We need a controller that runs three small ion pumps from one box, for people who build and service vacuum process machines. Each pump wants +5 kV, within 5%, and up to 35 W. It has to switch, trip and read its current independently of the other two. A gassy pump at start-up is almost a short circuit, and the controller must live with that. Outputs must be below 60 V within 15 seconds of switching off. A technician must be able to take out one bad channel and leave the other two in place.

It goes in half of a 4U frame. The front plate is 211.4 x 177 mm, with fixing holes on 141.2 x 164.3 mm. Two flat rails carry the box, 126 mm between centres, with their tops 10.1 mm above the plate's lower edge. Nothing behind the plate may pass its outline, and overall depth is 470 mm at most. Seen from the front, another unit blocks the right side. One person lifts it in, so 8 kg at most. Rooms are 10 to 40 °C. It must be finger-proof (IP20) and meet IEC 61010-1. Vent slots can be 2.5 mm wide at most, because loose screws land on top. At the back we need a C14 inlet for 100 to 240 V, DE-9 serial and DB-25 remote sockets. Each pump gets a 10 kV push-pull coaxial socket, a 2 mm interlock socket and an M3 earth point. Pushing those coaxial plugs home takes up to 60 N. Leave a 16 x 20 mm opening for a later battery option, closed for now.

We'll make 600 a year and want to build each for under €900. We're a sheet-metal and electronics shop with €5,000 for tooling, and one person assembles each unit with hand tools.

## Design

**What three pumps ask of one box**

I size each channel for 40 W, a little over the 35 W asked. That is 8 mA at 5 kV, and 120 W for all three. With about 60 W of losses the box draws 180 W. The other loads are a 60 N push on a plug and the weight of the box on its rails.

One large converter with three high-voltage switches would save parts, but an arc in one pump would pull down all three. So each channel gets its own converter, on its own card.

**Making 5 kV from a safe rail**

Converting directly from the mains would put mains on every card. A bought 200 W supply takes 100 to 240 V and gives 24 V, so mains goes no further than the supply.

Each card drives a transformer in push-pull at 50 kHz. With 14 turns a side to 525, 24 V becomes 24 x 525/14 = 900 V peak. A sixfold ladder makes that 5,400 V, which leaves 400 V for drop and regulation. The core is a standard ETD 34 with a leg of about 90 mm². Its flux is 24/(4 x 14 x 50,000 x 90e-6) = 0.095 T, far from saturation.

Primary and secondary sit in the outer chambers of a three-chamber former. The empty middle chamber gives creepage, and the loose coupling limits the current into a gassy pump. Two separate dividers sense the output, one for regulation and one for an over-voltage trip. Either can bleed the ladder. Ladder and dividers aren't in the model yet.

**Fitting it into 470 mm**

Supply and cards in line don't fit. The insulated socket tails take 66 mm, the supply 215, the cards 190 and the fan 25. That makes 496 mm before any front wiring.

So the supply stands on edge beside the cards. The cards could lie flat in a stack: three at 43.5 mm pitch take 130.5 mm of the 144.8 mm inside height. But the lowest would be trapped under the others. Upright, each lifts out on its own bracket.

The pitch comes from the parts. The board's face is 13.6 mm from the back of its bracket and the transformer stands 26.7 mm above it, which leaves 3.2 mm to the next bracket. Behind the board there are 11 mm to earthed steel, and a 0.5 mm polycarbonate barrier lies on the steel behind the multiplier. The processor board lies flat at the rear, so its D-sub sockets reach the panel directly.

**Getting 60 W out with one side blocked**

Without a fan, the case has about 0.33 m² of surface. At 6 W/m²K it would run 60/(0.33 x 6) = 30 K warm, or 70 °C at its surface in a 40 °C room, and hotter inside. I prefer an 80 mm fan. At an estimated 35 m³/h the air warms by about 5 K.

The fan blows along the cards. The air then turns past the supply and leaves through slots in the top and the open side. The card side stays plain, so air can't escape there before it has crossed the box.

The fan's bulkhead stands close to the front, with only 16 slots ahead of it. Those give 980 mm², and the air would enter at 10 m/s. A baffle joins another 35 slots to the intake. The 51 together give 3,100 mm² and 3.1 m/s.

**A case without press tools**

At 600 a year, €5,000 pays for no mould or casting die for a case this size. The case and brackets are DC01 steel, punched or laser-cut, bent and zinc-plated. One 31 x 2 mm punch makes all 211 slots.

The sheet is 1 mm. The bent pieces come to about 0.50 m², or 3.9 kg. At 1.5 mm they would add 2 kg and take the box from 6.6 to 8.6 kg, over the limit.

Runners could be separate strips. I bend them into the tray floor instead, which costs eight bends and saves two pieces and their fixings. They stand 5 mm below the floor, so the 2.4 mm screw heads clear the rails. Their sides slope at 60° to clear the brake's die.

Clinch nuts, studs and standoffs give threads in thin sheet, and one person can then assemble with a screwdriver and spanners. The side screws are spaced differently left and right, so none of them goes in if the cover is turned with its slots toward the blocked side.

**Where hands push: sockets and front plate**

A 2 mm backing plate sits behind the pump sockets. I take the panel as a 78 mm wide strip between floor and cover. A 60 N push at one socket then gives 1,390 N mm. The backing plate carries eight ninths of that through the 22.5 mm of steel left between its socket holes, at 82 MPa. DC01 yields at 140 MPa or more.

The push ends at the front plate's frame screws. The worst one sees about 50 N, because the sockets are off-centre. It lies 26 mm from the nearest fixing behind the plate. On a 40 mm strip of 2 mm steel that is about 50 MPa. In 1 mm it would be about 200 MPa, so the plate is 2 mm. The 1 mm front angles behind it have a lever of 11.4 mm. If half an angle's length, 93 mm, carries the 50 N, it sees about 37 MPa.

Each pump's earth point is an M3 screw straight into a nut in the backing plate, and its head stands 2.4 mm out. A hard sideways knock would bend a 20 mm post there, and a post that cracks takes the pump's earth with it. The interlock jumpers are packed loose, because parked beside the screws they would block the pump's earth lug.

**Keeping mains and high voltage apart**

The power entry module holds inlet, two fuses and a two-pole switch, and it snaps into the panel. A steel shield boxes in its terminals, and one flange of it closes the battery opening from inside. A blanking plate closes it from outside.

Each high-voltage contact lies 18 mm inside its insulator, behind a 2.4 mm hole. An adhesive-lined boot covers the soldered joint inside. The cover needs a tool, so I fit no cover switch.

**What we buy**

Supply, fan, sockets, switches, lamps, entry module, coil formers, cores and hardware are all catalogue parts. We make the sheet metal, boards, windings and harnesses. The heat sinks are sawn from an extrusion.

**Building it from the tray up**

1. Press the hardware into the sheets and fit the processor board.
2. Build the rear panel on the bench with its sockets and leads, then screw it to the tray.
3. Add the supply on its bracket, the mains shield, and the bulkhead with its baffle.
4. Lower in the three finished cards, fit the tie bar, plug in the cards and fit the fan.
5. Wire the front plate on the bench, plug it in and screw it on.
6. Fit the cover, then calibrate through the serial port and try each interlock. Nobody should adjust an open box with 5 kV on its cards, so the boards have no trimmers: the processor takes every setting through that port and stores it.

**Check against the brief**

- **5 kV within 5%, 35 W, independent channels:** to be tested. With simple proportional control I expect about 3% droop at 8 mA. That leaves 2% for all other errors, which must be added up, and the ladder's drop has to be worked out against its 400 V.
- **Gassy start, and under 60 V in 15 s:** to be tested. First the short-circuit current must be calculated from the transformer's leakage. For the discharge, bleed resistance times capacitance, with pump and cable, must stay under 15/ln(5,000/60) = 3.4 s.
- **One channel out alone:** met, but slowly. The box must leave the frame. Then 13 cover screws come out, three for the front plate, which hides a tie-bar screw, six in the tie bar and two under the tray.
- **Frame:** met. The plate and holes are as given, and the runners are at 126 mm centres, 10.1 mm above the plate's lower edge.
- **Within the plate's outline:** met, 206.4 mm wide over the screw heads behind a 211.4 mm plate, and 10.1 to 164.3 mm above its lower edge, where it is 177 mm high.
- **Depth:** met, 410 mm between the tips of the front and mains rockers, of 470 mm allowed.
- **Mass:** met, 6.6 kg calculated against 8 kg.
- **60 N on a coaxial plug:** met, 82 MPa at the worst place worked out, where the steel yields at 140 MPa or more. The push of a mains plug, where the panel is cut away most, is to be tested.
- **Slots:** met, 2 mm wide with 2.5 mm the most.
- **IP20:** met by size. The runner grooves are open at the rear, though, and 5 mm high. A finger can't enter but a wire can, so each groove still needs an end plug before release.
- **Connections and battery opening:** met, all the sockets are there and the opening is 16 x 20 mm. The mains shield must be changed before the opening can be used.
- **10 to 40 °C, and IEC 61010-1:** to be tested.
- **€900:** not costed. Punched sheet, one bracket pattern for three cards and catalogue parts serve it. Parts and labour must be priced before release, and so must the tooling, against its €5,000.

Two more weak spots: nothing is sealed, so dust gets in and the slots need vacuuming. And each pump's earth screw is only 10 mm below its interlock socket, so whether the pump's earth lug clears the interlock plug has to be tried.

design.py (build123d, millimetres) builds the pieces and their assembly, and ends with product, the parts list, where each made piece names the folder of its shop programs. Its other words: bodies: what moves as one, the first standing still; joins: how the copies of a body hold; joints: a tree, each at 0 in the pose drawn; holds_by: the pair that keeps a setting, or hand, or load; order: each copy with the way it comes from, and how far; show: about six seconds of the product at work; stands: false if it is held, hung or bolted down; mounted: what a wall, door or bench holds; yearly: how many are made in a year; spec: the ratings, loads, sizes and flows of such a product; harnesses: wires and cables with their ends, holds and runs, cut to length. Part 1 of 2:

FILE: design.py
"""Three-channel ion pump controller, +5 kV and 40 W a channel. The rear panel lies at y = 0."""
from math import copysign, cos, radians, sin, sqrt, tan

from build123d import *


# Sheet and hardware
T, BEND_R, FLANGE, SCREW_IN = 1, 1, 14, 7
RELIEF = BEND_R + 1.5 * T
CLEAR_M3, CLEAR_M4, CLINCH_M3 = 3.8, 4.8, 4.2
LUG_T, WASHER_T, CONE_M4 = 0.8, 0.5, 1

# Case
W, H, D = 201.6, 146.8, 392
PLATE_W, PLATE_H, PLATE_T, FOIL_T = 211.4, 177, 2, 0.25  # 4U high (IEC 60297); two fill a 19-inch frame
RACK_X, RACK_Z, RACK_HOLE, FOIL_NOTCH, FOIL_PLAY = 141.2, 164.3, 4.2, 10, 1.5
BOTTOM, TOP = (PLATE_H - H) / 2, (PLATE_H + H) / 2
FLOOR, CEILING, FACE = BOTTOM + T, TOP - T, D + PLATE_T + FOIL_T
TRAY_X, PAN_X, TRAY_LIP = W / 2 - T - 0.1, W / 2 - T - 0.3, 18  # the cover gives at its hem, but not at its bends
TOP_SCREW_X, FOOT_SCREW_X, SIDE_SCREW_Z = 61, 88, 25
NEAR_SCREW_Y = (SCREW_IN, D / 2, D - SCREW_IN)
FAR_SCREW_Y = (21, 176, 375)  # no side screw goes in if the cover is turned round
RUNNER_X, RUNNER_W, RUNNER_H, RUNNER_SLOPE = 63, 16, 5, 60  # steeper sides would strike the brake's die
ANGLE_H, ANGLE_STUD_X, ANGLE_STUD_Z = 18, (-85, -30, 30, 85), 28

# Vents
SLOT_L, SLOT_W, SLOT_PITCH, ROW_PITCH = 31, 2, 5.5, 39.5
GROUP_Y, GROUP_PITCH = 53.5, 45.5
VENT_GROUPS = [(GROUP_Y - GROUP_PITCH + 3 * SLOT_PITCH, 4), *[(GROUP_Y + i * GROUP_PITCH, 7) for i in range(4)], (319, 7)]
INLET_GROUP = (370, 2)

# Rear panel
CHANNEL_MID, CHANNEL_PITCH = -57.5, 25.5
CHANNEL_X = [CHANNEL_MID + i * CHANNEL_PITCH for i in (-1, 0, 1)]
HV_Z, HV_THREAD, HV_FLAT, HV_SHELL, HV_TAIL = 132, 18, 8.4, 26, 46
HV_CABLE, HV_NECK, BOOT_FROM, BOOT_TO = 3, 16, 16, 66
RETURN_DX, RETURN_Z = 8, 149.5
LOCK_Z, LOCK_THREAD, LOCK_TAIL = 107.5, 6, 15
PUMP_EARTH_Z = 97.5
BACKING, BACKING_T, BACKING_Z = (78, 54), 2, 118
DSUB_AXIS, DSUB_STACK = 6.3, 19.05
ENTRY_X, ENTRY_Z, ENTRY_CUT, ENTRY_PROUD, ENTRY_DEPTH = 47, 129, (76, 30), 4, 26
MAINS_ROCKER_DX, MAINS_ROCKER, INLET_DX, FUSE_DX, FUSE_PITCH = -21, (20, 23), 5.5, 26.5, 16.5
ENTRY_TABS = {"L": -24, "N": -14, "PE": 2}
BLANK_X, BLANK_W, BLANK_H = -8, 24, 42
BATTERY_WINDOW = (16, 20)
SHIELD_SCREW_X, SHIELD_SCREW_PITCH = (BLANK_X, 93), 33
SHIELD_X, SHIELD_DEPTH, SHIELD_H = (4.5, 86.5), 48, 44
EARTH_X, EARTH_Z = 57.5, 95.5

# Front panel
KEY_X, MODE_X, KEY_Z, LAMP_Z, MAINS_LAMP_Z = (-12, -42, -72), 29.5, 58.5, 89, 138
KEY_CUT, KEY_ROCKER, KEY_PIVOT, ROCK, LAMP_HOLE = (13, 20), (9.5, 17), 1, 12, 8

# Inside
PCB_T, PCB_HOLE, PCB_CORNER, SHORT_STANDOFF, LONG_STANDOFF = 1.6, 3.4, 2, 12, 20
BULKHEAD_Y, FAN_X, FAN_Z, FAN, FAN_T, FAN_PITCH, FAN_BORE = 353, -24, 72, 80, 25, 71.5, 76
BAFFLE_X, BAFFLE_Y, BAFFLE_SCREW_Z = 21, 316, (30, 147)
INTAKE_X, INTAKE = 65, (54, 120)
LOOM_X, LOOM_Z, LOOM_CUT, LOOM_FRONT, LOOM_BACK = 48, 38, (7.2, 25.2), 8, 9
MOUNT_AT, MOUNT, MOUNT_H = [(52, 74), (9, 74), (-72, 113)], 19, 5
WALL_TOP, WALL_END, TAB_L, BAR_W, BAR_TONGUE_X = 154, 312, 30, 16, 82
CARD_PITCH, CARD_START, CARD_FOOT = 43.5, 120, 9
CARD_X = [-94 + i * CARD_PITCH for i in range(3)]
SUPPLY_WALL_X, SUPPLY_START, SUPPLY_FOOT = 57, 68, 15
SUPPLY, SUPPLY_Y, SUPPLY_Z, SUPPLY_HOLES = (215, 115, 30), 179.5, 79.5, (150, 50)
TERMINAL_PITCH, TERMINAL_H, SUPPLY_THREAD = 9.5, 16, 4.5
BOND_X, BOND_Y = 86, 36
BRIDGE, BRIDGE_Y, BRIDGE_Z = (18, 4, 3), (195, 255), (LOOM_Z, 128)  # front loom, fan lead
HV_BOARD, HV_BOARD_Y, HV_BOARD_Z = (190, 125), CARD_START + 1, 24
HV_BOARD_HOLES = [(6, 6), (6, 66), (100, 6), (184, 6), (184, 119), (116, 74)]
BARRIER, BARRIER_T, BARRIER_AT = (172, 44), 0.5, (86, 103)
RAIL_VOLTS, SWITCHING_HZ, PRIMARY_TURNS, SECONDARY_TURNS = 24, 50000, 14, 525  # 900 V peak into a sixfold ladder
TRANSFORMER_AT, CORE_AXIS, CORE, CORE_WINDOW = (160, 80), 14, (34.2, 17.3, 10.8), (26.3, 12.1)  # ETD 34, IEC 63093-6
BOBBIN_D, BOBBIN_L, PRIMARY, SECONDARY = 13.4, 23.6, (-10.5, -2, 23), (3, 10.5, 21)  # from, to, outside diameter
CHEEK_D, CHEEK_T, WRAP_T = 25.4, 1, 0.3
PIN_PITCH, PIN_ROWS, PIN_HOLE, RAIL_FACE, RAIL_W, TAG_L, TAG_Z = 5.08, 25.4, 1.4, 11, 7, 2.5, 2.5
BOBBIN_PINS = [(i * PIN_PITCH, row * PIN_ROWS / 2) for row in (-1, 1) for i in range(-3, 4)]
WINDING_ENDS = {1: "+24V", 2: "DRAIN1", 6: "DRAIN2", 7: "+24V", 8: "RTN", 13: "AC0"}  # by pin; the board makes the centre tap
SINK_AT, SINK_L, SINK_H, SINK_BASE, FIN_L, FIN_T, FINS = (157, 44), 50, 25, 6, 16, 2, 4
SINK_SCREW_PITCH, SINK_THREAD, SINK_DRILL, CLAMP_Z, CLAMP_T = 36, 6, 8, 12.5, 3
FET_PITCH, FET_T, FET_LEG, FET_LEG_PITCH, PAD_T = 18, 4.4, 3.15, 2.54, 0.3
CPU_BOARD, CPU_BOARD_AT = (130, 110), (-95, 2.5, BOTTOM + LONG_STANDOFF)
CPU_BOARD_HOLES = [(5, 17), (125, 17), (5, 105), (65, 105), (125, 105)]
AUX_BOARD, AUX_BOARD_Y, AUX_BOARD_Z = (80, 95), 150, 47
AUX_BOARD_HOLES = [(5, 5), (75, 5), (5, 90), (75, 90)]
DSUB_Z = CPU_BOARD_AT[2] + PCB_T + DSUB_AXIS
DSUBS = [(0, 38.4, 47.04), (DSUB_STACK, 16.3, 25.0)]  # height, shell, screw centres: DB-25 and DE-9, IEC 60807

UP, DOWN, LEFT, RIGHT, BACK, FORE = (0, 0, 1), (0, 0, -1), (-1, 0, 0), (1, 0, 0), (0, -1, 0), (0, 1, 0)
ABOVE, BELOW = (Align.CENTER, Align.CENTER, Align.MIN), (Align.CENTER, Align.CENTER, Align.MAX)


def seat(x, y, z, out):
    """A place on a face, with its z axis out of that face."""
    return Plane((x, y, z), x_dir=RIGHT if out[2] else Vector(UP).cross(Vector(out)), z_dir=out).location


def behind(place, depth):
    return place * Pos(0, 0, -depth) * Rot(180, 0, 0)


def lifted(places, height):
    return [place * Pos(0, 0, height) for place in places]


# Screws that join two sheets, each on the face under its head
REAR_TOP = [seat(x, SCREW_IN, TOP, UP) for x in (-TOP_SCREW_X, TOP_SCREW_X)]
REAR_FOOT = [seat(x, SCREW_IN, BOTTOM, DOWN) for x in (-FOOT_SCREW_X, 0, FOOT_SCREW_X)]
BULKHEAD_TOP, BULKHEAD_FOOT = ([Pos(0, BULKHEAD_Y, 0) * s for s in row] for row in (REAR_TOP, REAR_FOOT))
FRONT_TOP, FRONT_FOOT = ([seat(i * x, D - SCREW_IN, z, out) for i in (-1, 0, 1)] for x, z, out in ((TOP_SCREW_X, TOP, UP), (FOOT_SCREW_X, BOTTOM, DOWN)))
SIDES = [seat(s * W / 2, y, SIDE_SCREW_Z, (s, 0, 0)) for s, row in ((-1, FAR_SCREW_Y), (1, NEAR_SCREW_Y)) for y in row]
WALLS = [*[(x, 1, CARD_START, CARD_FOOT) for x in CARD_X], (SUPPLY_WALL_X, -1, SUPPLY_START, SUPPLY_FOOT)]
WALL_FOOT = [seat(x + side * foot, y, BOTTOM, DOWN) for x, side, start, foot in WALLS for y in (start + TAB_L / 2, WALL_END - 1.5 * TAB_L)]
WALL_TAB = [seat(x + side * SCREW_IN, WALL_END - TAB_L / 2, WALL_TOP + T, UP) for x, side, _, _ in WALLS]
BAR_ANCHORS = [seat(s * BAR_TONGUE_X, y, WALL_TOP + T - SCREW_IN, (0, -s, 0)) for s, y in ((-1, BULKHEAD_Y + T), (1, BAFFLE_Y - T))]
BAFFLE_SEATS = [seat(BAFFLE_X + SCREW_IN, BULKHEAD_Y + T, z, FORE) for z in BAFFLE_SCREW_Z]
STAY = seat(SUPPLY_WALL_X - SCREW_IN, SUPPLY_START + TAB_L / 2, WALL_TOP + T, UP)
SHIELD_SEATS = [seat(x, 0, ENTRY_Z + s * SHIELD_SCREW_PITCH / 2, BACK) for x in SHIELD_SCREW_X for s in (-1, 1)]
COVER_SEATS = REAR_TOP + BULKHEAD_TOP + FRONT_TOP + SIDES
FOOT_SEATS = REAR_FOOT + BULKHEAD_FOOT + FRONT_FOOT + WALL_FOOT

# Places of the parts
HV_SEATS, LOCK_SEATS, PUMP_EARTHS = ([seat(x, 0, z, BACK) for x in CHANNEL_X] for z in (HV_Z, LOCK_Z, PUMP_EARTH_Z))
RETURN_STUDS = [seat(x + RETURN_DX, 0, RETURN_Z, FORE) for x in CHANNEL_X]
EARTH_STUDS = [seat(EARTH_X, 0, EARTH_Z, FORE), seat(BOND_X, BOND_Y, BOTTOM, UP)]
ENTRY, BLANK, DSUB = seat(ENTRY_X, 0, ENTRY_Z, BACK), seat(BLANK_X, 0, ENTRY_Z, BACK), seat(CHANNEL_MID, T, DSUB_Z, BACK)
MAINS_PIVOT = Pos(MAINS_ROCKER_DX, 0, ENTRY_PROUD - 1)
FUSE_SEATS = [Pos(FUSE_DX, s * FUSE_PITCH / 2, ENTRY_PROUD) for s in (1, -1)]
JACKS = [Pos(s * pitch / 2, y) for y, _, pitch in DSUBS for s in (-1, 1)]
PLATE = seat(0, D, PLATE_H / 2, FORE)
KEY_SEATS = [seat(x, FACE, KEY_Z, FORE) for x in (*KEY_X, MODE_X)]
KEY_TILT = (ROCK, -ROCK, ROCK, ROCK)
LAMP_SEATS = [*[seat(x, FACE, LAMP_Z, FORE) for x in KEY_X], seat(KEY_X[2], FACE, MAINS_LAMP_Z, FORE)]
ANGLES = [Location(), Pos(0, 0, PLATE_H) * Rot(0, 180, 0)]
ANGLE_STUDS = [a * seat(x, D + PLATE_T, ANGLE_STUD_Z, BACK) for a in ANGLES for x in ANGLE_STUD_X]
FAN_SEAT, LOOM_SEAT = seat(FAN_X, BULKHEAD_Y, FAN_Z, BACK), seat(LOOM_X, BAFFLE_Y, LOOM_Z, BACK)
MOUNTS = [seat(x, D, z, BACK) * Rot(0, 0, turn) for (x, z), turn in zip(MOUNT_AT, (0, 0, 90))]
FAN_OUTLET = behind(FAN_SEAT, -FAN_T)  # it blows out over its struts, toward the cards
FAN_SCREWS = [behind(FAN_SEAT * p, T) for p in GridLocations(FAN_PITCH, FAN_PITCH, 2, 2)]  # from the front
SUPPLY_SEAT = seat(SUPPLY_WALL_X, SUPPLY_Y, SUPPLY_Z, RIGHT)
SUPPLY_SCREWS = [behind(SUPPLY_SEAT * p, T) for p in GridLocations(*SUPPLY_HOLES, 2, 2)]
WALL_BRIDGES = [seat(SUPPLY_WALL_X - T, y, z, LEFT) for z in BRIDGE_Z for y in BRIDGE_Y]
CARDS = [seat(x + SHORT_STANDOFF, HV_BOARD_Y, HV_BOARD_Z, RIGHT) for x in CARD_X]
CPU, AUX = Pos(CPU_BOARD_AT), seat(SUPPLY_WALL_X - SHORT_STANDOFF, AUX_BOARD_Y, AUX_BOARD_Z, LEFT)
CARD_POSTS = [card * Pos(p) for card in CARDS for p in HV_BOARD_HOLES]
CPU_POSTS, AUX_POSTS = [CPU * Pos(p) for p in CPU_BOARD_HOLES], [AUX * Pos(p) for p in AUX_BOARD_HOLES]
TRANSFORMERS, SINKS = ([card * Pos(*at, PCB_T) for card in CARDS] for at in (TRANSFORMER_AT, SINK_AT))
SINK_HOLES = [(s * SINK_SCREW_PITCH / 2, -SINK_BASE / 2) for s in (-1, 1)]
SINK_BOARD_HOLES = [(SINK_AT[0] + x, SINK_AT[1] + y) for x, y in SINK_HOLES]
FET_AT = [(SINK_AT[0] + s * FET_PITCH / 2, SINK_AT[1] + PAD_T + FET_LEG) for s in (-1, 1)]


# Features that several pieces share
def fold(plane, corners, start, end):
    """Adds bent sheet whose middle runs through the corners, from start to end along the plane's normal."""
    points = [Vector(c) for c in corners]
    ways = [(b - a).normalized() for a, b in zip(points, points[1:])]
    mitres = [(a + b).cross(Vector(UP)) * T / 2 / (1 + a.dot(b)) for a, b in zip([Vector(), *ways], [*ways, Vector()])]
    with BuildSketch(plane.offset(start)) as section:
        Polygon(*[p + m for p, m in zip(points, mitres)], *[p - m for p, m in zip(points, mitres)][::-1], align=None)
        for p, before, after in zip(points[1:], ways, ways[1:]):
            for side, radius in ((1, BEND_R), (-1, BEND_R + T)):
                fillet(section.vertices().sort_by_distance(p + (after - before) * side * T / 2)[0], radius)
    extrude(section.sketch, end - start, dir=plane.z_dir)


def pierce(places, d):
    with Locations(*places):
        Hole(d / 2, 3 * T)


def window(places, size):
    with Locations(*places):
        Box(*size, 6 * T, mode=Mode.SUBTRACT)


def turned(*profile):
    """Adds a body of revolution about z from (radius, z) corners."""
    with BuildSketch(Plane.XZ) as section:
        Polygon(*profile, align=None)
    revolve(section.sketch, Axis.Z)


def pan(y):
    """Adds a cross panel with four flanges toward the front; the side flanges end above the tray's lips."""
    face, tip, x = y + T / 2, y + FLANGE, PAN_X - T / 2
    fold(Plane.YZ, [(tip, FLOOR + T / 2), (face, FLOOR + T / 2), (face, CEILING - T / 2), (tip, CEILING - T / 2)], RELIEF - PAN_X, PAN_X - RELIEF)
    fold(Plane.XY, [(-x, tip), (-x, face), (x, face), (x, tip)], BOTTOM + TRAY_LIP + T / 2, CEILING - RELIEF)


def wall(x, side, start, foot, tabs):
    """Adds an upright wall with a foot, and a tab under each screw that holds its top."""
    mid = x + side * T / 2
    heel = [(x + side * (foot + SCREW_IN), FLOOR + T / 2), (mid, FLOOR + T / 2)]
    fold(Plane.XZ, [*heel, (mid, WALL_TOP - RELIEF)], -WALL_END, -start)
    for y in (tab.position.Y for tab in tabs):
        fold(Plane.XZ, [*heel, (mid, WALL_TOP - T / 2), (x + side * FLANGE, WALL_TOP - T / 2)], -y - TAB_L / 2, TAB_L / 2 - y)
    pierce(WALL_FOOT + tabs, CLINCH_M3)


def d_shell(width, grow):
    """The outline of a D-sub socket's shell, grown all round."""
    with BuildSketch() as outline:
        Trapezoid(width + 1 + 2 * grow, 7.9 + 2 * grow, 80, rotation=180)
        fillet(outline.vertices(), 2.4 + grow)
    return outline.sketch


def keyed_round(grow):
    """The section of an HV socket's thread, with its flat."""
    with BuildSketch() as outline:
        Circle(HV_THREAD / 2 + grow)
        split(bisect_by=Plane.XZ.offset(HV_FLAT + grow), keep=Keep.BOTTOM)
    return outline.sketch


def board(size, holes):
    with BuildPart() as part:
        with BuildSketch():
            RectangleRounded(*size, PCB_CORNER, align=Align.MIN)
            with Locations(*holes):
                Circle(PCB_HOLE / 2, mode=Mode.SUBTRACT)
        extrude(amount=PCB_T)
    return part.part


def winding(start, end, d, bore=BOBBIN_D):
    with BuildPart() as part:
        with BuildSketch(Plane.XZ.offset(-end)):
            Circle(d / 2)
            Circle(bore / 2, mode=Mode.SUBTRACT)
        extrude(amount=end - start)
    return part.part


# Made pieces
def make_cover():  # it takes a tool to open, and so has no interlock switch
    x, z = W / 2 - T / 2, TOP - T / 2
    vents, inlets = ([y + i * SLOT_PITCH for y, n in groups for i in range(n)] for groups in (VENT_GROUPS, [INLET_GROUP]))
    with BuildPart() as part:
        fold(Plane.XZ, [(-x, BOTTOM), (-x, z), (x, z), (x, BOTTOM)], -D, 0)
        with BuildSketch(Plane.XY.offset(TOP)):
            with Locations([(row * ROW_PITCH, y) for row in range(-2, 3) for y in (vents + inlets if row > 0 else inlets)]):
                SlotOverall(SLOT_L, SLOT_W)
        with BuildSketch(Plane.YZ.offset(W / 2)):  # the other side is plain
            with Locations([(y, PLATE_H / 2 + row * ROW_PITCH) for row in (-1, 0, 1) for y in vents + inlets]):
                SlotOverall(SLOT_L, SLOT_W, rotation=90)
        extrude(amount=-T, mode=Mode.SUBTRACT)
        pierce(COVER_SEATS, CLEAR_M3)
    return part.part


def make_tray():
    x, z = TRAY_X - T / 2, BOTTOM + T / 2
    sole, root = RUNNER_W / 2, RUNNER_W / 2 + RUNNER_H / tan(radians(RUNNER_SLOPE))
    half = [(RUNNER_X - root, z), (RUNNER_X - sole, z - RUNNER_H), (RUNNER_X + sole, z - RUNNER_H), (RUNNER_X + root, z), (x, z), (x, BOTTOM + TRAY_LIP)]
    with BuildPart() as part:
        fold(Plane.XZ, [(-u, v) for u, v in half[::-1]] + half, -D, 0)  # its two runners go right up to the front plate
        pierce(FOOT_SEATS, CLEAR_M3)
        pierce(SIDES + lifted(CPU_POSTS, -LONG_STANDOFF), CLINCH_M3)
        pierce(EARTH_STUDS[1:], 4)
    return part.part


def make_rear_panel():
    with BuildPart() as part:
        pan(0)
        with BuildSketch(*HV_SEATS):
            add(keyed_round(0.1))
        with BuildSketch(DSUB * Pos(0, 0, T)):
            for y, width, _ in DSUBS:
                with Locations((0, y)):
                    add(d_shell(width, 1.2))
        extrude(amount=-T, mode=Mode.SUBTRACT)
        window([ENTRY], ENTRY_CUT)
        window([BLANK], BATTERY_WINDOW)
        pierce(REAR_TOP + REAR_FOOT, CLINCH_M3)
        pierce(SHIELD_SEATS + PUMP_EARTHS + [DSUB * jack for jack in JACKS], CLEAR_M3)
        pierce(LOCK_SEATS, LOCK_THREAD + 0.2)
        pierce(RETURN_STUDS, 3)
        pierce(EARTH_STUDS[:1], 4)
    return part.part


def make_backing_plate():  # spreads a push on an HV plug over the rear panel
    with BuildPart() as part:
        with BuildSketch(seat(CHANNEL_MID, T, BACKING_Z, FORE)):
            RectangleRounded(*BACKING, 3)
        extrude(amount=BACKING_T)
        pierce(HV_SEATS, HV_THREAD + 0.5)
        pierce(LOCK_SEATS, LOCK_THREAD + 0.5)
        pierce(PUMP_EARTHS, CLINCH_M3)
    return part.part


def make_blanking_plate():
    with BuildPart() as part:
        with BuildSketch():
            RectangleRounded(BLANK_W, BLANK_H, 2)
        extrude(amount=T)
        pierce([BLANK.inverse() * s for s in SHIELD_SEATS[:2]], CLEAR_M3)
    return part.part


def make_mains_shield():  # its flange also shuts the unused battery window from inside
    (left, right), y, stay, z = SHIELD_X, 1.5 * T, STAY.position, WALL_TOP + T / 2
    corners = [(BLANK_X - BATTERY_WINDOW[0] / 2 - T, y), (left, y), (left, SHIELD_DEPTH), (right, SHIELD_DEPTH), (right, y), (PAN_X - T - BEND_R, y)]
    tongue = [(SHIELD_DEPTH, ENTRY_Z), (SHIELD_DEPTH, z), (stay.Y + SCREW_IN, z)]  # steadies the supply's bracket
    with BuildPart() as part:
        fold(Plane.XY, corners, ENTRY_Z - SHIELD_H / 2, ENTRY_Z + SHIELD_H / 2)
        fold(Plane.YZ, tongue, stay.X - TAB_L / 2, stay.X + TAB_L / 2)
        pierce(SHIELD_SEATS, CLINCH_M3)
        pierce([STAY], CLEAR_M3)
    return part.part


def make_bulkhead():
    with BuildPart() as part:
        pan(BULKHEAD_Y)
        with BuildSketch(seat(INTAKE_X, BULKHEAD_Y, PLATE_H / 2, FORE)):
            RectangleRounded(*INTAKE, 4)
        extrude(amount=T, mode=Mode.SUBTRACT)
        pierce([FAN_SEAT], FAN_BORE)
        pierce(BULKHEAD_TOP + BULKHEAD_FOOT, CLINCH_M3)
        pierce(FAN_SCREWS, 5.5)
        pierce([BAR_ANCHORS[0], *BAFFLE_SEATS], CLEAR_M3)
    return part.part


def make_baffle():  # puts all of the cover's front slots on the fan's intake side
    y, face = BULKHEAD_Y - T / 2, BAFFLE_Y + T / 2
    corners = [(BAFFLE_X + FLANGE, y), (BAFFLE_X, y), (BAFFLE_X, face)]
    with BuildPart() as part:
        fold(Plane.XY, [*corners, (TRAY_X - 1.5 * T, face)], FLOOR + T / 2, CEILING - T / 2)
        window([LOOM_SEAT], LOOM_CUT)
        pierce([BAR_ANCHORS[1], *BAFFLE_SEATS], CLINCH_M3)
    return part.part


def make_card_bracket():
    with BuildPart() as part:
        wall(*WALLS[0], WALL_TAB[:1])
        pierce(lifted(CARD_POSTS[:len(HV_BOARD_HOLES)], -SHORT_STANDOFF), CLINCH_M3)
    return part.part


def make_supply_bracket():
    length, width, h = BRIDGE
    arch = [(-length / 2, 0), (h - length / 2, h), (length / 2 - h, h), (length / 2, 0)]
    with BuildPart() as part:
        wall(*WALLS[3], [WALL_TAB[3], STAY])
        pierce(lifted(AUX_POSTS, -SHORT_STANDOFF), CLINCH_M3)
        pierce(SUPPLY_SCREWS, CLEAR_M4)
        window(WALL_BRIDGES, (length, width))
        with BuildSketch(*[b * Rot(90, 0, 0) for b in WALL_BRIDGES]):  # bridges for cable ties
            Polygon(*[(x, z - T) for x, z in arch], *arch[::-1], align=None)
        extrude(amount=width / 2, both=True)
    return part.part


def make_tie_bar():  # ties the four brackets to bulkhead and baffle
    first, z = WALL_TAB[0].position, WALL_TOP + T / 2
    with BuildPart() as part:
        with BuildSketch(Pos(0, first.Y, first.Z)):
            Rectangle(2 * BAR_TONGUE_X + TAB_L, BAR_W)
        extrude(amount=-T)
        for x, y in ((-BAR_TONGUE_X, BULKHEAD_Y - T / 2), (BAR_TONGUE_X, BAFFLE_Y - T / 2)):
            fold(Plane.YZ, [(first.Y, z), (y, z), (y, first.Z - FLANGE)], x - TAB_L / 2, x + TAB_L / 2)
        pierce([*WALL_TAB, BAR_ANCHORS[1]], CLEAR_M3)
        pierce(BAR_ANCHORS[:1], CLINCH_M3)
    return part.part


def make_front_angle():  # with holes for the tray's screws and for the cover's
    y, z = D - T / 2, FLOOR + T / 2
    with BuildPart() as part:
        fold(Plane.YZ, [(D - FLANGE, z), (y, z), (y, FLOOR + ANGLE_H)], SCREW_IN - TRAY_X, TRAY_X - SCREW_IN)
        pierce(FRONT_FOOT + [ANGLES[1] * s for s in FRONT_TOP[::2]], CLINCH_M3)
        pierce(lifted(ANGLE_STUDS, PLATE_T), CLEAR_M3)
    return part.part


def make_front_plate():
    with BuildPart() as part:
        with BuildSketch(PLATE):
            RectangleRounded(PLATE_W, PLATE_H, 1)
            with GridLocations(RACK_X, RACK_Z, 2, 2):
                Circle(RACK_HOLE / 2, mode=Mode.SUBTRACT)
        extrude(amount=PLATE_T)
        window(KEY_SEATS, KEY_CUT)
        pierce(LAMP_SEATS, LAMP_HOLE)
        pierce(ANGLE_STUDS, 3)
    return part.part


def make_front_foil():
    with BuildPart() as part:
        with BuildSketch(PLATE * Pos(0, 0, PLATE_T)):
            RectangleRounded(PLATE_W, PLATE_H, 1)
            with GridLocations(RACK_X, PLATE_H, 2, 2):
                SlotCenterToCenter(PLATE_H - RACK_Z, FOIL_NOTCH, rotation=90, mode=Mode.SUBTRACT)
        extrude(amount=FOIL_T)
        window(KEY_SEATS, [side + FOIL_PLAY for side in KEY_CUT])
        pierce(LAMP_SEATS, LAMP_HOLE + FOIL_PLAY)
    return part.part


def make_barrier():  # insulates the bracket behind the multiplier
    with BuildPart() as part:
        with BuildSketch():
            RectangleRounded(*BARRIER, 3)
        extrude(amount=BARRIER_T)
    return part.part


def make_heat_sink():
    with BuildPart() as part:
        with BuildSketch(Plane.YZ) as section:
            Rectangle(SINK_BASE, SINK_H, align=(Align.MAX, Align.MIN))
            with Locations((-SINK_BASE - FIN_L / 2, SINK_H / 2)), GridLocations(0, (SINK_H - FIN_T) / (FINS - 1), 1, FINS):
                Rectangle(FIN_L, FIN_T)
            fillet(section.vertices(), 0.8)
        extrude(amount=SINK_L / 2, both=True)
        with Locations(*SINK_HOLES):
            Cylinder(1.5, SINK_THREAD, align=ABOVE, mode=Mode.SUBTRACT)
            Cylinder(1.25, SINK_DRILL, align=ABOVE, mode=Mode.SUBTRACT)
        with Locations(seat(0, 0, CLAMP_Z, FORE)):
            Hole(1.5, SINK_BASE)
    return part.part


def make_thermal_pad():
    with BuildPart() as part:
        with BuildSketch():
            RectangleRounded(2 * FET_PITCH, SINK_H - 1, 1)
            Circle(CLEAR_M3 / 2, mode=Mode.SUBTRACT)
        extrude(amount=PAD_T)
    return part.part


def make_clamp_bar():
    with BuildPart() as part:
        with BuildSketch():
            RectangleRounded(FET_PITCH + 10, 12, 2)
            Circle(CLEAR_M3 / 2, mode=Mode.SUBTRACT)
        extrude(amount=CLAMP_T)
    return part.part


def make_primary_winding():
    return winding(*PRIMARY)


def make_secondary_winding():
    return winding(*SECONDARY)


def make_secondary_wrap():
    start, end, d = SECONDARY
    return winding(start, end, d + 2 * WRAP_T, d)


def make_hv_board():
    with BuildPart() as part:
        add(board(HV_BOARD, HV_BOARD_HOLES + SINK_BOARD_HOLES))
        with Locations(*FET_AT), GridLocations(FET_LEG_PITCH, 0, 3, 1):
            Hole(0.55)
        with Locations(TRANSFORMER_AT), Locations(*BOBBIN_PINS):
            Hole(PIN_HOLE / 2)
    return part.part


def make_processor_board():
    return board(CPU_BOARD, CPU_BOARD_HOLES)


def make_auxiliary_board():
    return board(AUX_BOARD, AUX_BOARD_HOLES)


# Bought pieces, each of its main material; metal pins, tabs and lugs are drawn in one with it
def make_screw(d, length):  # ISO 7045
    head, high = {3: (5.6, 2.4), 4: (8, 3.1), 5: (9.5, 3.7)}[d]
    with BuildPart() as part:
        Cylinder(head / 2, high, align=ABOVE)
        fillet(part.edges().sort_by(Axis.Z)[-1], 0.55 * high)
        Cylinder(d / 2, length, align=BELOW)
        with BuildSketch(Plane.XY.offset(high)):
            Rectangle(d, d / 4)
            Rectangle(d / 4, d)
        extrude(amount=-high / 2, mode=Mode.SUBTRACT)
    return part.part


def make_nut(d, flats, high):
    with BuildPart() as part:
        with BuildSketch():
            RegularPolygon(flats / 2, 6, major_radius=False)
            Circle(d / 2, mode=Mode.SUBTRACT)
        extrude(amount=high)
    return part.part


def make_round(d, length, bore=0):  # studs and standoffs without their flush heads, washers pressed flat, fuses
    with BuildPart() as part:
        turned((bore / 2, 0), (d / 2, 0), (d / 2, length), (bore / 2, length))
    return part.part


def make_clinch_nut(d, shank, body, high):
    with BuildPart() as part:
        turned((d / 2, -0.9), (shank / 2, -0.9), (shank / 2, 0), (body / 2, 0), (body / 2, high), (d / 2, high))
    return part.part


def make_pillar(d, flats, length):  # hexagon, male and female
    with BuildPart() as part:
        add(make_nut(d, flats, length))
        Cylinder(d / 2, max(length - 8, 0.8), align=ABOVE)
        Cylinder(d / 2, 6, align=BELOW)
    return part.part


def make_hv_socket():
    with BuildPart() as part:
        turned((0, 0), (11, 0), (11, 3.2), (10.2, 4), (0, 4))
        extrude(keyed_round(0), -BOOT_FROM)
        Cylinder(HV_NECK / 2, HV_SHELL, align=BELOW)
        with Locations((0, 0, 4)):
            CounterBoreHole(6, 7.6, 24)
    return part.part


def make_ring_nut():  # for a tubular pin spanner
    with BuildPart() as part:
        add(make_round(22, 4, HV_THREAD))
        with Locations((0, 0, 4)):
            Box(2.5, 22, 3, mode=Mode.SUBTRACT)
    return part.part


def make_boot():  # as shrunk over shell, insulator, joint and cable
    inside = [(HV_NECK / 2, BOOT_FROM), (HV_NECK / 2, HV_SHELL), (6, HV_SHELL + 3), (6, HV_TAIL - 4), (HV_CABLE / 2, HV_TAIL + 8), (HV_CABLE / 2, BOOT_TO)]
    with BuildPart() as part:
        turned(*[(r, -y) for r, y in inside], *[(r + 1.5, -y) for r, y in inside[::-1]])
    return part.part


def make_hv_insulator():
    with BuildPart() as part:
        turned((1.2, 4 - HV_TAIL), (6, 4 - HV_TAIL), (6, -20), (3.8, -20), (3.8, 1.5), (3.3, 2), (1.2, 2))
    return part.part


def make_contact(d, mouth, tail, pin):
    with BuildPart() as part:
        turned((0, -tail), (d / 2, -tail), (d / 2, mouth), (pin / 2, mouth), (pin / 2, mouth - 10), (0, mouth - 10))
    return part.part


def make_lock_contact():  # with a 2.8 x 0.8 tab
    with BuildPart() as part:
        add(make_contact(3, 4, 9, 2))
        with Locations((0, 0, -9)):
            Box(2.8, 0.8, LOCK_TAIL - 9, align=BELOW)
    return part.part


def make_lock_socket():  # 2 mm banana
    with BuildPart() as part:
        turned((1.5, -9), (LOCK_THREAD / 2, -9), (LOCK_THREAD / 2, 0), (3.8, 0), (3.8, 4.5), (3.3, 5), (1.5, 5))
    return part.part


def make_dsub_shell():
    with BuildPart() as part:
        with Locations((0, DSUB_STACK / 2)):
            Box(53, DSUB_STACK + 2 * DSUB_AXIS, T, align=BELOW)
        with BuildSketch():
            for y, width, _ in DSUBS:
                with Locations((0, y)):
                    add(d_shell(width, 0))
        extrude(amount=6)
        with Locations(*JACKS):
            Cylinder(2.4, 6, align=BELOW)
            Hole(1.42)
        add(make_dsub_body(sockets=False), mode=Mode.SUBTRACT)
    return part.part


def make_dsub_body(sockets=True):  # without its contacts and solder tails
    with BuildPart() as part:
        with Locations((0, DSUB_STACK / 2, -T)):
            Box(53, DSUB_STACK + 2 * DSUB_AXIS, 20, align=BELOW)
        with Locations(*JACKS):
            Hole(2.4, 6)
        for (y, width, _), ways in zip(DSUBS, (25, 9)):
            extrude(Pos(0, y, -T) * d_shell(width, -0.4), 6.2 + T)
            for row, count in ((1.42, ways // 2 + 1), (-1.42, ways // 2)) if sockets else ():
                with Locations((0, y + row, 6.2)), GridLocations(2.77, 0, count, 1):
                    Hole(0.55, 5)
    return part.part


def rocker_well(pivot, width, length):
    """Cuts the well of a rocker: its floor stops the rocker both ways."""
    depth = 2 * cos(radians(ROCK)) + sqrt(length ** 2 / 4 - 4) * sin(radians(ROCK))
    with Locations(pivot):
        Cylinder(1.05, width + 2, rotation=(0, 90, 0), mode=Mode.SUBTRACT)
        with Locations((0, 0, -depth)):
            Box(width + 0.4, length + 0.6, 10, align=ABOVE, mode=Mode.SUBTRACT)


def barbs(half, panel, width):
    """Adds two snap barbs that catch behind a panel; the steps that take up its thickness are left off"""
    with BuildSketch(Plane.YZ) as section:
        Polygon((half - 0.2, -panel), (half - 0.2, -panel - 5), (half + 0.6, -panel), align=None)
        mirror(about=Plane.YZ)
    for face in section.sketch.faces():
        extrude(face, width / 2, both=True)


def make_rocker(width, length):
    rise = 2.2 + length * tan(radians(ROCK))
    with BuildPart() as part:
        with BuildSketch(Plane.YZ):
            Polygon((-length, -2), (length, -2), (length, rise), (0, 2.2), (-length, rise), align=None)
            Circle(length / 2, mode=Mode.INTERSECT)
        extrude(amount=width / 2, both=True)
        Cylinder(1, width + 1.8, rotation=(0, 90, 0))
    return part.part


def make_switch():
    with BuildPart() as part:
        Box(16, 24.5, 2.5, align=ABOVE)
        chamfer(part.edges().group_by(Axis.Z)[-1], 1)
        Box(KEY_CUT[0] - 0.2, KEY_CUT[1] - 0.2, 11, align=BELOW)
        barbs(KEY_CUT[1] / 2 - 0.1, PLATE_T + FOIL_T, 6)
        rocker_well(Pos(0, 0, KEY_PIVOT), *KEY_ROCKER)
        with Locations((0, 0, -11)), GridLocations(5, 0, 2, 1):
            Box(0.8, 2.8, 4, align=BELOW)
    return part.part


def make_lamp():
    with BuildPart() as part:
        turned((0, -11), (LAMP_HOLE / 2 - 0.1, -11), (LAMP_HOLE / 2 - 0.1, 0), (5.5, 0), (5.5, 1), (4.8, 2), (3.8, 2), (3.8, 0.5), (0, 0.5))
        barbs(LAMP_HOLE / 2 - 0.1, PLATE_T + FOIL_T, 2)
        with Locations((0, 0, -11)), GridLocations(5, 0, 2, 1):
            Box(0.6, 2, 4, align=BELOW)
    return part.part


def make_lens():
    with BuildPart() as part:
        Cylinder(3.8, 3, align=ABOVE)
        fillet(part.edges().sort_by(Axis.Z)[-1], 2)
    return part.part


def make_entry_module():
    with BuildPart() as part:
        Box(81.5, 37.5, ENTRY_PROUD, align=ABOVE)
        chamfer(part.edges().group_by(Axis.Z)[-1], 1.2)
        Box(ENTRY_CUT[0] - 0.2, ENTRY_CUT[1] - 0.2, ENTRY_DEPTH, align=BELOW)
        barbs(ENTRY_CUT[1] / 2 - 0.1, T, 40)
        rocker_well(MAINS_PIVOT, *MAINS_ROCKER)
        with BuildSketch(Pos(INLET_DX, 0, ENTRY_PROUD)) as mouth:  # IEC 60320 C14
            Rectangle(16.4, 24.4)
            chamfer(mouth.vertices().group_by(Axis.X)[0], 4.8)
            fillet(mouth.vertices(), 1.5)
        extrude(amount=-17, mode=Mode.SUBTRACT)
        with BuildSketch(Plane.XY.offset(ENTRY_PROUD)):  # seams round switch, inlet and fuse block
            for x, width in ((MAINS_ROCKER_DX, 28), (INLET_DX, 22), (FUSE_DX, 17)):
                with Locations((x, 0)):
                    Rectangle(width, 32.5)
                    Rectangle(width - 1, 31.5, mode=Mode.SUBTRACT)
        extrude(amount=-0.6, mode=Mode.SUBTRACT)
        with Locations(*FUSE_SEATS):  # 5 x 20 fuses, IEC 60127
            CounterBoreHole(5, 6.7, 3, 8)
            Hole(2.7, 25)
        with Locations([(x, 0, -ENTRY_DEPTH) for x in ENTRY_TABS.values()]):
            Box(0.8, 6.3, 8, align=BELOW)
    return part.part


def make_inlet_pin(length):
    with BuildPart() as part:
        Box(4, 2, length, align=ABOVE)
        chamfer(part.edges().group_by(Axis.Z)[-1], 0.6)
    return part.part


def make_fuse_cap():
    with BuildPart() as part:
        turned((0, -5), (2.7, -5), (2.7, -7.5), (5, -7.5), (5, -3), (6.3, -3), (6.3, 0), (0, 0))
        Box(1.6, 10, 3, mode=Mode.SUBTRACT)
        with GridLocations(11.5, 0, 2, 1):
            Box(2.5, 3, 3, mode=Mode.SUBTRACT)
    return part.part


def make_supply():
    length, width, high = SUPPLY
    with BuildPart() as part:
        Box(*SUPPLY, align=ABOVE)
        with Locations((7 - length / 2, 0, 6)):
            Box(14, width - 3, high, align=ABOVE, mode=Mode.SUBTRACT)
            Box(14, 7 * TERMINAL_PITCH + 2, TERMINAL_H, align=ABOVE)
        with Locations((7 - length / 2, 0, 6 + TERMINAL_H)), GridLocations(0, TERMINAL_PITCH, 1, 7):
            Hole(3.5, 3)
        with Locations((7, 0, high)), GridLocations(10, 10, 18, 10):  # perforated cage
            Hole(3, 1)
        with GridLocations(*SUPPLY_HOLES, 2, 2):
            Hole(2, SUPPLY_THREAD)
    return part.part


def make_fan():
    with BuildPart() as part:
        with BuildSketch():
            RectangleRounded(FAN, FAN, 4)
            Circle(FAN_BORE / 2, mode=Mode.SUBTRACT)
            with GridLocations(FAN_PITCH, FAN_PITCH, 2, 2):
                Circle(2.15, mode=Mode.SUBTRACT)
        extrude(amount=FAN_T)
        with PolarLocations(0, 2, angular_range=180):
            Box(FAN - 2, 4, 3, align=ABOVE)
        turned((0, 0), (16, 0), (16, 3), (4, 3), (4, 20), (0, 20))
    return part.part


def make_impeller():
    with BuildPart() as part:
        turned((4.05, 4), (16, 4), (16, FAN_T - 1), (0, FAN_T - 1), (0, 20), (4.05, 20))
        with Locations((0, 0, 14)), PolarLocations(24, 7):
            Box(24, 20, 1.2, rotation=(50, 0, 0))
    return part.part


def make_loom_socket():
    width, length = (side - 0.2 for side in LOOM_CUT)
    with BuildPart() as part:
        Box(width, length, LOOM_BACK, align=ABOVE)
        Box(width, length + 5, 1.5, align=ABOVE)
        Box(width, length, LOOM_FRONT, align=BELOW)
        barbs(length / 2, T, 4)
    return part.part


def make_tie_mount():
    with BuildPart() as part:
        Box(MOUNT, MOUNT, 2, align=ABOVE)
        Box(8, 5, MOUNT_H, align=ABOVE)
        with Locations((0, 0, 2)):
            Box(4, 5, 1.6, align=ABOVE, mode=Mode.SUBTRACT)
    return part.part


def make_core():
    with BuildPart() as part:
        Box(*CORE, align=(Align.CENTER, Align.MAX, Align.CENTER))
        with BuildSketch(Plane.XZ):
            Circle(CORE_WINDOW[0] / 2)
            Circle(CORE[2] / 2 - 0.05, mode=Mode.SUBTRACT)
        extrude(amount=CORE_WINDOW[1], mode=Mode.SUBTRACT)
    return part.part


def make_bobbin():  # the middle chamber stays empty: over 20 mm of creepage between the windings
    with BuildPart() as part:
        Cylinder(CHEEK_D / 2, BOBBIN_L, rotation=(90, 0, 0))
        with Locations((0, 0, -CORE_AXIS)), GridLocations(0, 2 * RAIL_FACE + RAIL_W, 1, 2):  # pin rails
            Box(7 * PIN_PITCH, RAIL_W, CORE_AXIS - CORE[2] / 2, align=ABOVE)
        with Locations((0, 0, -CORE_AXIS)), Locations(*BOBBIN_PINS):
            Cylinder(0.5, 3, align=BELOW)
        Cylinder(5.6, BOBBIN_L, rotation=(90, 0, 0), mode=Mode.SUBTRACT)
        for start, end in (PRIMARY[:2], (PRIMARY[1] + CHEEK_T, SECONDARY[0] - CHEEK_T), SECONDARY[:2]):
            add(winding(start, end, CHEEK_D + 0.5), mode=Mode.SUBTRACT)
        with Locations((0, 0, TAG_Z - CORE_AXIS)), Locations([BOBBIN_PINS[pin - 1] for pin in WINDING_ENDS]):  # the pins' solder tags
            Box(1, PIN_ROWS - 2 * (RAIL_FACE - TAG_L), 1)
    return part.part


def make_transistor():  # TO-220
    with BuildPart() as part:
        with Locations((0, FET_T / 2, CLAMP_Z)):
            Box(10, FET_T, 9)
        with Locations((0, 0.65, CLAMP_Z)):
            Box(10, 1.3, 11, align=ABOVE)
        with Locations((0, FET_LEG, -3)), GridLocations(FET_LEG_PITCH, 0, 3, 1):
            Box(0.8, 0.5, CLAMP_Z, align=ABOVE)
    return part.part


if __name__ == "__main__":
    short_screw, screw, long_screw = make_screw(3, 5), make_screw(3, 6), make_screw(3, 14)
    supply_screw, fan_screw = make_screw(4, 5), make_screw(5, 10)
    clinch, boot, mount = make_clinch_nut(3, CLINCH_M3, 6.3, 1.5), make_boot(), make_tie_mount()
    nut, earth_nut, hv_nut, lock_nut = make_nut(3, 5.5, 2.4), make_nut(4, 7, 3.2), make_ring_nut(), make_nut(LOCK_THREAD, 8, 2.5)
    stud, earth_stud, fuse = make_round(3, 8), make_round(4, 10), make_round(5.2, 20)
    washer, m4_washer, hv_washer = make_round(6, WASHER_T, 3.2), make_round(8, WASHER_T, 4.3), make_round(23, WASHER_T, HV_THREAD + 0.2)
    clamp_washer, supply_washer = make_round(8, WASHER_T, 3.2), make_round(9, CONE_M4, 4.3)
    standoff, long_standoff = make_round(CLINCH_M3, SHORT_STANDOFF, 3), make_round(CLINCH_M3, LONG_STANDOFF, 3)
    jack = make_pillar(2.84, 4.75, 4.8)
    hv_socket, hv_insulator, hv_contact = make_hv_socket(), make_hv_insulator(), make_contact(2.4, -16, HV_TAIL, 1.6)
    lock_socket, lock_contact, cap, pin = make_lock_socket(), make_lock_contact(), make_fuse_cap(), make_inlet_pin(12)
    switch, rocker, lamp, lens = make_switch(), make_rocker(*KEY_ROCKER), make_lamp(), make_lens()
    angle, bracket, barrier, hv_board = make_front_angle(), make_card_bracket(), make_barrier(), make_hv_board()
    sink, pad, bar, transistor = make_heat_sink(), make_thermal_pad(), make_clamp_bar(), make_transistor()
    bobbin, core, primary, secondary = make_bobbin(), make_core(), make_primary_winding(), make_secondary_winding()
    wrap, coils = make_secondary_wrap(), lifted(TRANSFORMERS, CORE_AXIS)
    assembly = Compound(children=[
        Location() * make_tray(),  # Tray-1
        Location() * make_cover(),  # Cover-1
        Location() * make_rear_panel(),  # Rear panel-1
        Location() * make_backing_plate(),  # Backing plate-1
        Location() * make_bulkhead(),  # Bulkhead-1
        Location() * make_baffle(),  # Baffle-1
        Location() * make_front_plate(),  # Front plate-1
        Location() * make_front_foil(),  # Front foil-1
        Location() * make_mains_shield(),  # Mains shield-1
        Location() * make_supply_bracket(),  # Supply bracket-1
        Location() * make_tie_bar(),  # Tie bar-1
        BLANK * make_blanking_plate(),  # Blanking plate-1
        *[p * angle for p in ANGLES],  # Front angle
        *[Pos(i * CARD_PITCH, 0, 0) * bracket for i in range(3)],  # Card bracket
        *[p * short_screw for p in COVER_SEATS],  # Cover screw
        *[p * short_screw for p in FOOT_SEATS],  # Tray screw
        *[p * short_screw for p in [*WALL_TAB, *BAR_ANCHORS, STAY]],  # Bar screw
        *[p * short_screw for p in BAFFLE_SEATS],  # Baffle screw
        *[p * screw for p in lifted(SHIELD_SEATS[:2], T) + SHIELD_SEATS[2:]],  # Shield screw
        *[behind(p, W / 2 - TRAY_X + T) * clinch for p in SIDES],  # Tray nut
        *[behind(p, 2 * T) * clinch for p in REAR_TOP + REAR_FOOT],  # Rear nut
        *[behind(p, T + BACKING_T) * clinch for p in PUMP_EARTHS],  # Pump earth nut
        *[behind(p, 2 * T) * clinch for p in BULKHEAD_TOP + BULKHEAD_FOOT],  # Bulkhead nut
        *[behind(p, 2 * T) * clinch for p in FRONT_FOOT + FRONT_TOP],  # Angle nut
        *[behind(p, 2 * T) * clinch for p in WALL_FOOT],  # Foot nut
        *[behind(p, 2 * T) * clinch for p in [*WALL_TAB, STAY]],  # Tab nut
        *[behind(p, 2 * T) * clinch for p in BAR_ANCHORS],  # Bar nut
        *[behind(p, 2 * T) * clinch for p in BAFFLE_SEATS],  # Baffle nut
        *[behind(p, 2 * T) * clinch for p in SHIELD_SEATS],  # Shield nut
        *[p * stud for p in ANGLE_STUDS],  # Plate stud
        *[p * nut for p in lifted(ANGLE_STUDS, PLATE_T + T)],  # Plate nut
        *[p * stud for p in RETURN_STUDS],  # Return stud
        *[p * washer for p in lifted(RETURN_STUDS, T)],  # Return washer
        *[p * nut for p in lifted(RETURN_STUDS, T + WASHER_T + LUG_T)],  # Return nut
        *[p * earth_stud for p in EARTH_STUDS],  # Earth stud
        *[p * m4_washer for p in lifted(EARTH_STUDS, T)],  # Earth washer
        *[p * earth_nut for p in lifted(EARTH_STUDS, T + WASHER_T + LUG_T)],  # Earth nut
        *[p * hv_socket for p in HV_SEATS],  # HV socket
        *[p * hv_insulator for p in HV_SEATS],  # HV insulator
        *[p * hv_contact for p in HV_SEATS],  # HV contact
        *[behind(p, T + BACKING_T) * hv_washer for p in HV_SEATS],  # HV washer
        *[behind(p, T + BACKING_T + WASHER_T) * hv_nut for p in HV_SEATS],  # HV nut
        *[p * boot for p in HV_SEATS],  # HV boot
        *[p * lock_socket for p in LOCK_SEATS],  # Interlock socket
        *[p * lock_contact for p in LOCK_SEATS],  # Interlock contact
        *[behind(p, T + BACKING_T) * lock_nut for p in LOCK_SEATS],  # Interlock nut
        *[p * screw for p in PUMP_EARTHS],  # Pump earth screw
        ENTRY * make_entry_module(),  # Power entry module-1
        ENTRY * MAINS_PIVOT * Rot(-ROCK, 0, 0) * make_rocker(*MAINS_ROCKER),  # Mains rocker-1
        *[ENTRY * Pos(INLET_DX + 2, y, ENTRY_PROUD - 17) * pin for y in (-7, 7)],  # Inlet pin
        ENTRY * Pos(INLET_DX - 2, 0, ENTRY_PROUD - 17) * make_inlet_pin(15),  # Inlet earth pin-1
        *[ENTRY * p * cap for p in FUSE_SEATS],  # Fuse cap
        *[ENTRY * p * fuse for p in lifted(FUSE_SEATS, -25)],  # Fuse
        DSUB * make_dsub_body(),  # D-sub body-1
        DSUB * make_dsub_shell(),  # D-sub shell-1
        *[DSUB * p * jack for p in lifted(JACKS, T)],  # Jack screw
        *[p * switch for p in KEY_SEATS],  # Front switch
        *[p * Pos(0, 0, KEY_PIVOT) * Rot(tilt, 0, 0) * rocker for p, tilt in zip(KEY_SEATS, KEY_TILT)],  # Front rocker
        *[p * lamp for p in LAMP_SEATS],  # Lamp holder
        *[p * lens for p in lifted(LAMP_SEATS, 0.5)],  # LED lens
        FAN_OUTLET * make_fan(),  # Fan-1
        FAN_OUTLET * make_impeller(),  # Fan impeller-1
        *[p * fan_screw for p in FAN_SCREWS],  # Fan screw
        LOOM_SEAT * make_loom_socket(),  # Loom socket-1
        *[p * mount for p in MOUNTS],  # Tie mount
        SUPPLY_SEAT * make_supply(),  # Power supply-1
        *[p * supply_washer for p in SUPPLY_SCREWS],  # Supply washer
        *[p * m4_washer for p in lifted(SUPPLY_SCREWS, CONE_M4)],  # Plain washer
        *[p * supply_screw for p in lifted(SUPPLY_SCREWS, CONE_M4 + WASHER_T)],  # Supply screw
        CPU * make_processor_board(),  # Processor board-1
        AUX * make_auxiliary_board(),  # Auxiliary board-1
        *[p * hv_board for p in CARDS],  # HV board

        *[p * standoff for p in lifted(CARD_POSTS + AUX_POSTS, -SHORT_STANDOFF)],  # Standoff
        *[p * long_standoff for p in lifted(CPU_POSTS, -LONG_STANDOFF)],  # Long standoff
        *[p * screw for p in lifted(CARD_POSTS + AUX_POSTS + CPU_POSTS, PCB_T)],  # Board screw
        *[p * Pos(*BARRIER_AT, T - SHORT_STANDOFF) * barrier for p in CARDS],  # Barrier
        *[p * bobbin for p in coils],  # Bobbin
        *[p * primary for p in coils],  # Primary winding
        *[p * secondary for p in coils],  # Secondary winding
        *[p * wrap for p in coils],  # Secondary wrap
        *[p * Rot(0, 0, a) * core for p in coils for a in (0, 180)],  # Ferrite core
        *[p * sink for p in SINKS],  # Heat sink
        *[p * seat(0, 0, CLAMP_Z, FORE) * pad for p in SINKS],  # Thermal pad
        *[p * Pos(s * FET_PITCH / 2, PAD_T) * transistor for p in SINKS for s in (-1, 1)],  # Transistor
        *[p * seat(0, PAD_T + FET_T, CLAMP_Z, FORE) * bar for p in SINKS],  # Clamp bar
        *[p * seat(0, PAD_T + FET_T + CLAMP_T, CLAMP_Z, FORE) * clamp_washer for p in SINKS],  # Clamp washer
        *[p * seat(0, PAD_T + FET_T + CLAMP_T + WASHER_T, CLAMP_Z, FORE) * long_screw for p in SINKS],  # Clamp screw
        *[behind(p * Pos(at), PCB_T) * screw for p in SINKS for at in SINK_HOLES],  # Sink screw
    ])


def copies(name, count, first=1):
    return [f"{name}-{first + i}" for i in range(count)]


def put(names, way=UP, travel=20):
    return {"put": [names] if isinstance(names, str) else names, "from": way, "travel": travel}


def group(name, first, *steps):
    return {"group": name, "steps": [{"put": [first]}, *steps]}


def joined(names, to, how):
    return [[name, to, how] for name in names]


def point(place, x=0, y=0, z=0):
    return tuple((place * Pos(x, y, z)).position)


def thread(d, pitch, start, end, male=False, at=(0, 0)):
    return {"male": male, "d": d, "pitch": pitch, "from": [*at[:2], start], "to": [*at[:2], end]}


def made(material, finish, *names):
    return {name: {"folder": name.lower().replace(" ", "_"), "material": material, "finish": finish} for name in names}


def standard(size, *names):
    return {name: {"bought": size} for name in names}


def bought(name, material, finish, grams, *threads):
    return {"bought": name, "material": material, "finish": finish, "grams": grams, "threads": list(threads)}


CHANNELS, HOLES = (1, 2, 3), len(HV_BOARD_HOLES)
BRACKETS = [*copies("Card bracket", 3), "Supply bracket-1"]
KEYS = ("hv 1", "hv 2", "hv 3", "mode")
ENTRY_UNIT = "snap-in power entry module 250 V 10 A: IEC 60320 C14 inlet, two fuse holders, two-pole rocker switch"
HV_UNIT, LOCK_UNIT = "push-pull coaxial panel socket 10 kV", "insulated 2 mm banana socket"
DSUB_UNIT = "stacked right-angle D-sub socket, DE-9 over DB-25"
KEY_UNIT, LAMP_UNIT, FAN_UNIT = "snap-in rocker switch 13 x 20, 30 V 1 A", "snap-in LED indicator 8 mm, 3 V 20 mA", "fan 80 x 25, 12 V 2 W"

pieces = {
    **made("steel DC01", "zinc steel", "Tray", "Cover", "Rear panel", "Bulkhead", "Front plate", "Mains shield", "Supply bracket",
           "Tie bar", "Backing plate", "Blanking plate", "Baffle", "Front angle", "Card bracket"),
    **made("structural steel S355", "zinc steel", "Clamp bar"),
    **made("PET", "#c6c6c8 plastic", "Front foil"),
    **made("PC V0", "black plastic", "Barrier"),
    **made("silicone", "grey rubber", "Thermal pad"),
    **made("aluminium 6063-T6", "black anodised aluminium", "Heat sink"),
    **made("copper winding", "copper", "Primary winding", "Secondary winding"),
    **made("insulation winding", "yellow plastic", "Secondary wrap"),
    **made("FR4", "green", "HV board", "Processor board", "Auxiliary board"),
    **standard("ISO7045 M3x5", "Cover screw", "Tray screw", "Bar screw", "Baffle screw"),
    **standard("ISO7045 M3x6", "Shield screw", "Pump earth screw", "Board screw", "Sink screw"),
    **standard("ISO7045 M3x14", "Clamp screw"), **standard("ISO7045 M4x5", "Supply screw"),
    **standard("CLINCH M3", "Tray nut", "Rear nut", "Bulkhead nut", "Angle nut", "Foot nut", "Tab nut", "Bar nut", "Pump earth nut", "Shield nut", "Baffle nut"),
    **standard("STANDOFF M3x12", "Standoff"), **standard("STANDOFF M3x20", "Long standoff"),
    **standard("STUD M3x8", "Plate stud", "Return stud"), **standard("STUD M4x10", "Earth stud"),
    **standard("ISO4032 M3", "Plate nut", "Return nut"), **standard("ISO4032 M4", "Earth nut"),
    "Fan screw": bought("self-tapping fan screw 5 x 10", "steel", "zinc steel", 2, thread(5, -1.6, 0, -10, True)),
    "Plain washer": bought("washer ISO 7092 4", "steel", "zinc steel", 0.1),
    "Clamp washer": bought("disc spring 8 x 3.2 x 0.5", "spring steel", "zinc steel", 0.2),  # drawn just flat: 470 N at 0.3 N m
    "Supply washer": bought("conical spring washer DIN 6796 4", "spring steel", "zinc steel", 0.4),
    "Return washer": bought("toothed washer DIN 6798 A3.2", "spring steel", "zinc steel", 0.1),
    "Earth washer": bought("toothed washer DIN 6798 A4.3", "spring steel", "zinc steel", 0.2),
    "HV socket": bought(HV_UNIT, "brass", "nickel", 28, thread(HV_THREAD, 1, 0, -BOOT_FROM, True)),
    "HV insulator": bought(HV_UNIT, "PTFE", "white plastic", 7),
    "HV contact": bought(HV_UNIT, "brass", "gold", 1),
    "HV nut": bought("slotted ring nut M18x1", "brass", "nickel", 4, thread(HV_THREAD, 1, 4, 0)),
    "HV washer": bought("internally toothed washer 18.2 x 23", "spring steel", "nickel", 0.6),
    "HV boot": bought("adhesive-lined heat-shrink sleeve 6:1, 19 x 50, 20 kV/mm", "polyolefin", "black plastic", 3),
    "Interlock socket": bought(LOCK_UNIT, "PA6", "black plastic", 1, thread(LOCK_THREAD, 0.5, 0, -9, True)),
    "Interlock contact": bought(LOCK_UNIT, "brass", "nickel", 0.6),
    "Interlock nut": bought("panel nut M6x0.5", "brass", "nickel", 0.6, thread(LOCK_THREAD, 0.5, 2.5, 0)),
    "Power entry module": bought(ENTRY_UNIT, "PA6 V0", "black plastic", 45, *[thread(10, 1, ENTRY_PROUD - 3, ENTRY_PROUD - 8, at=point(p)) for p in FUSE_SEATS]),
    "Mains rocker": bought(ENTRY_UNIT, "PA6 V0", "black plastic", 3),
    "Inlet pin": bought(ENTRY_UNIT, "brass", "nickel", 1),
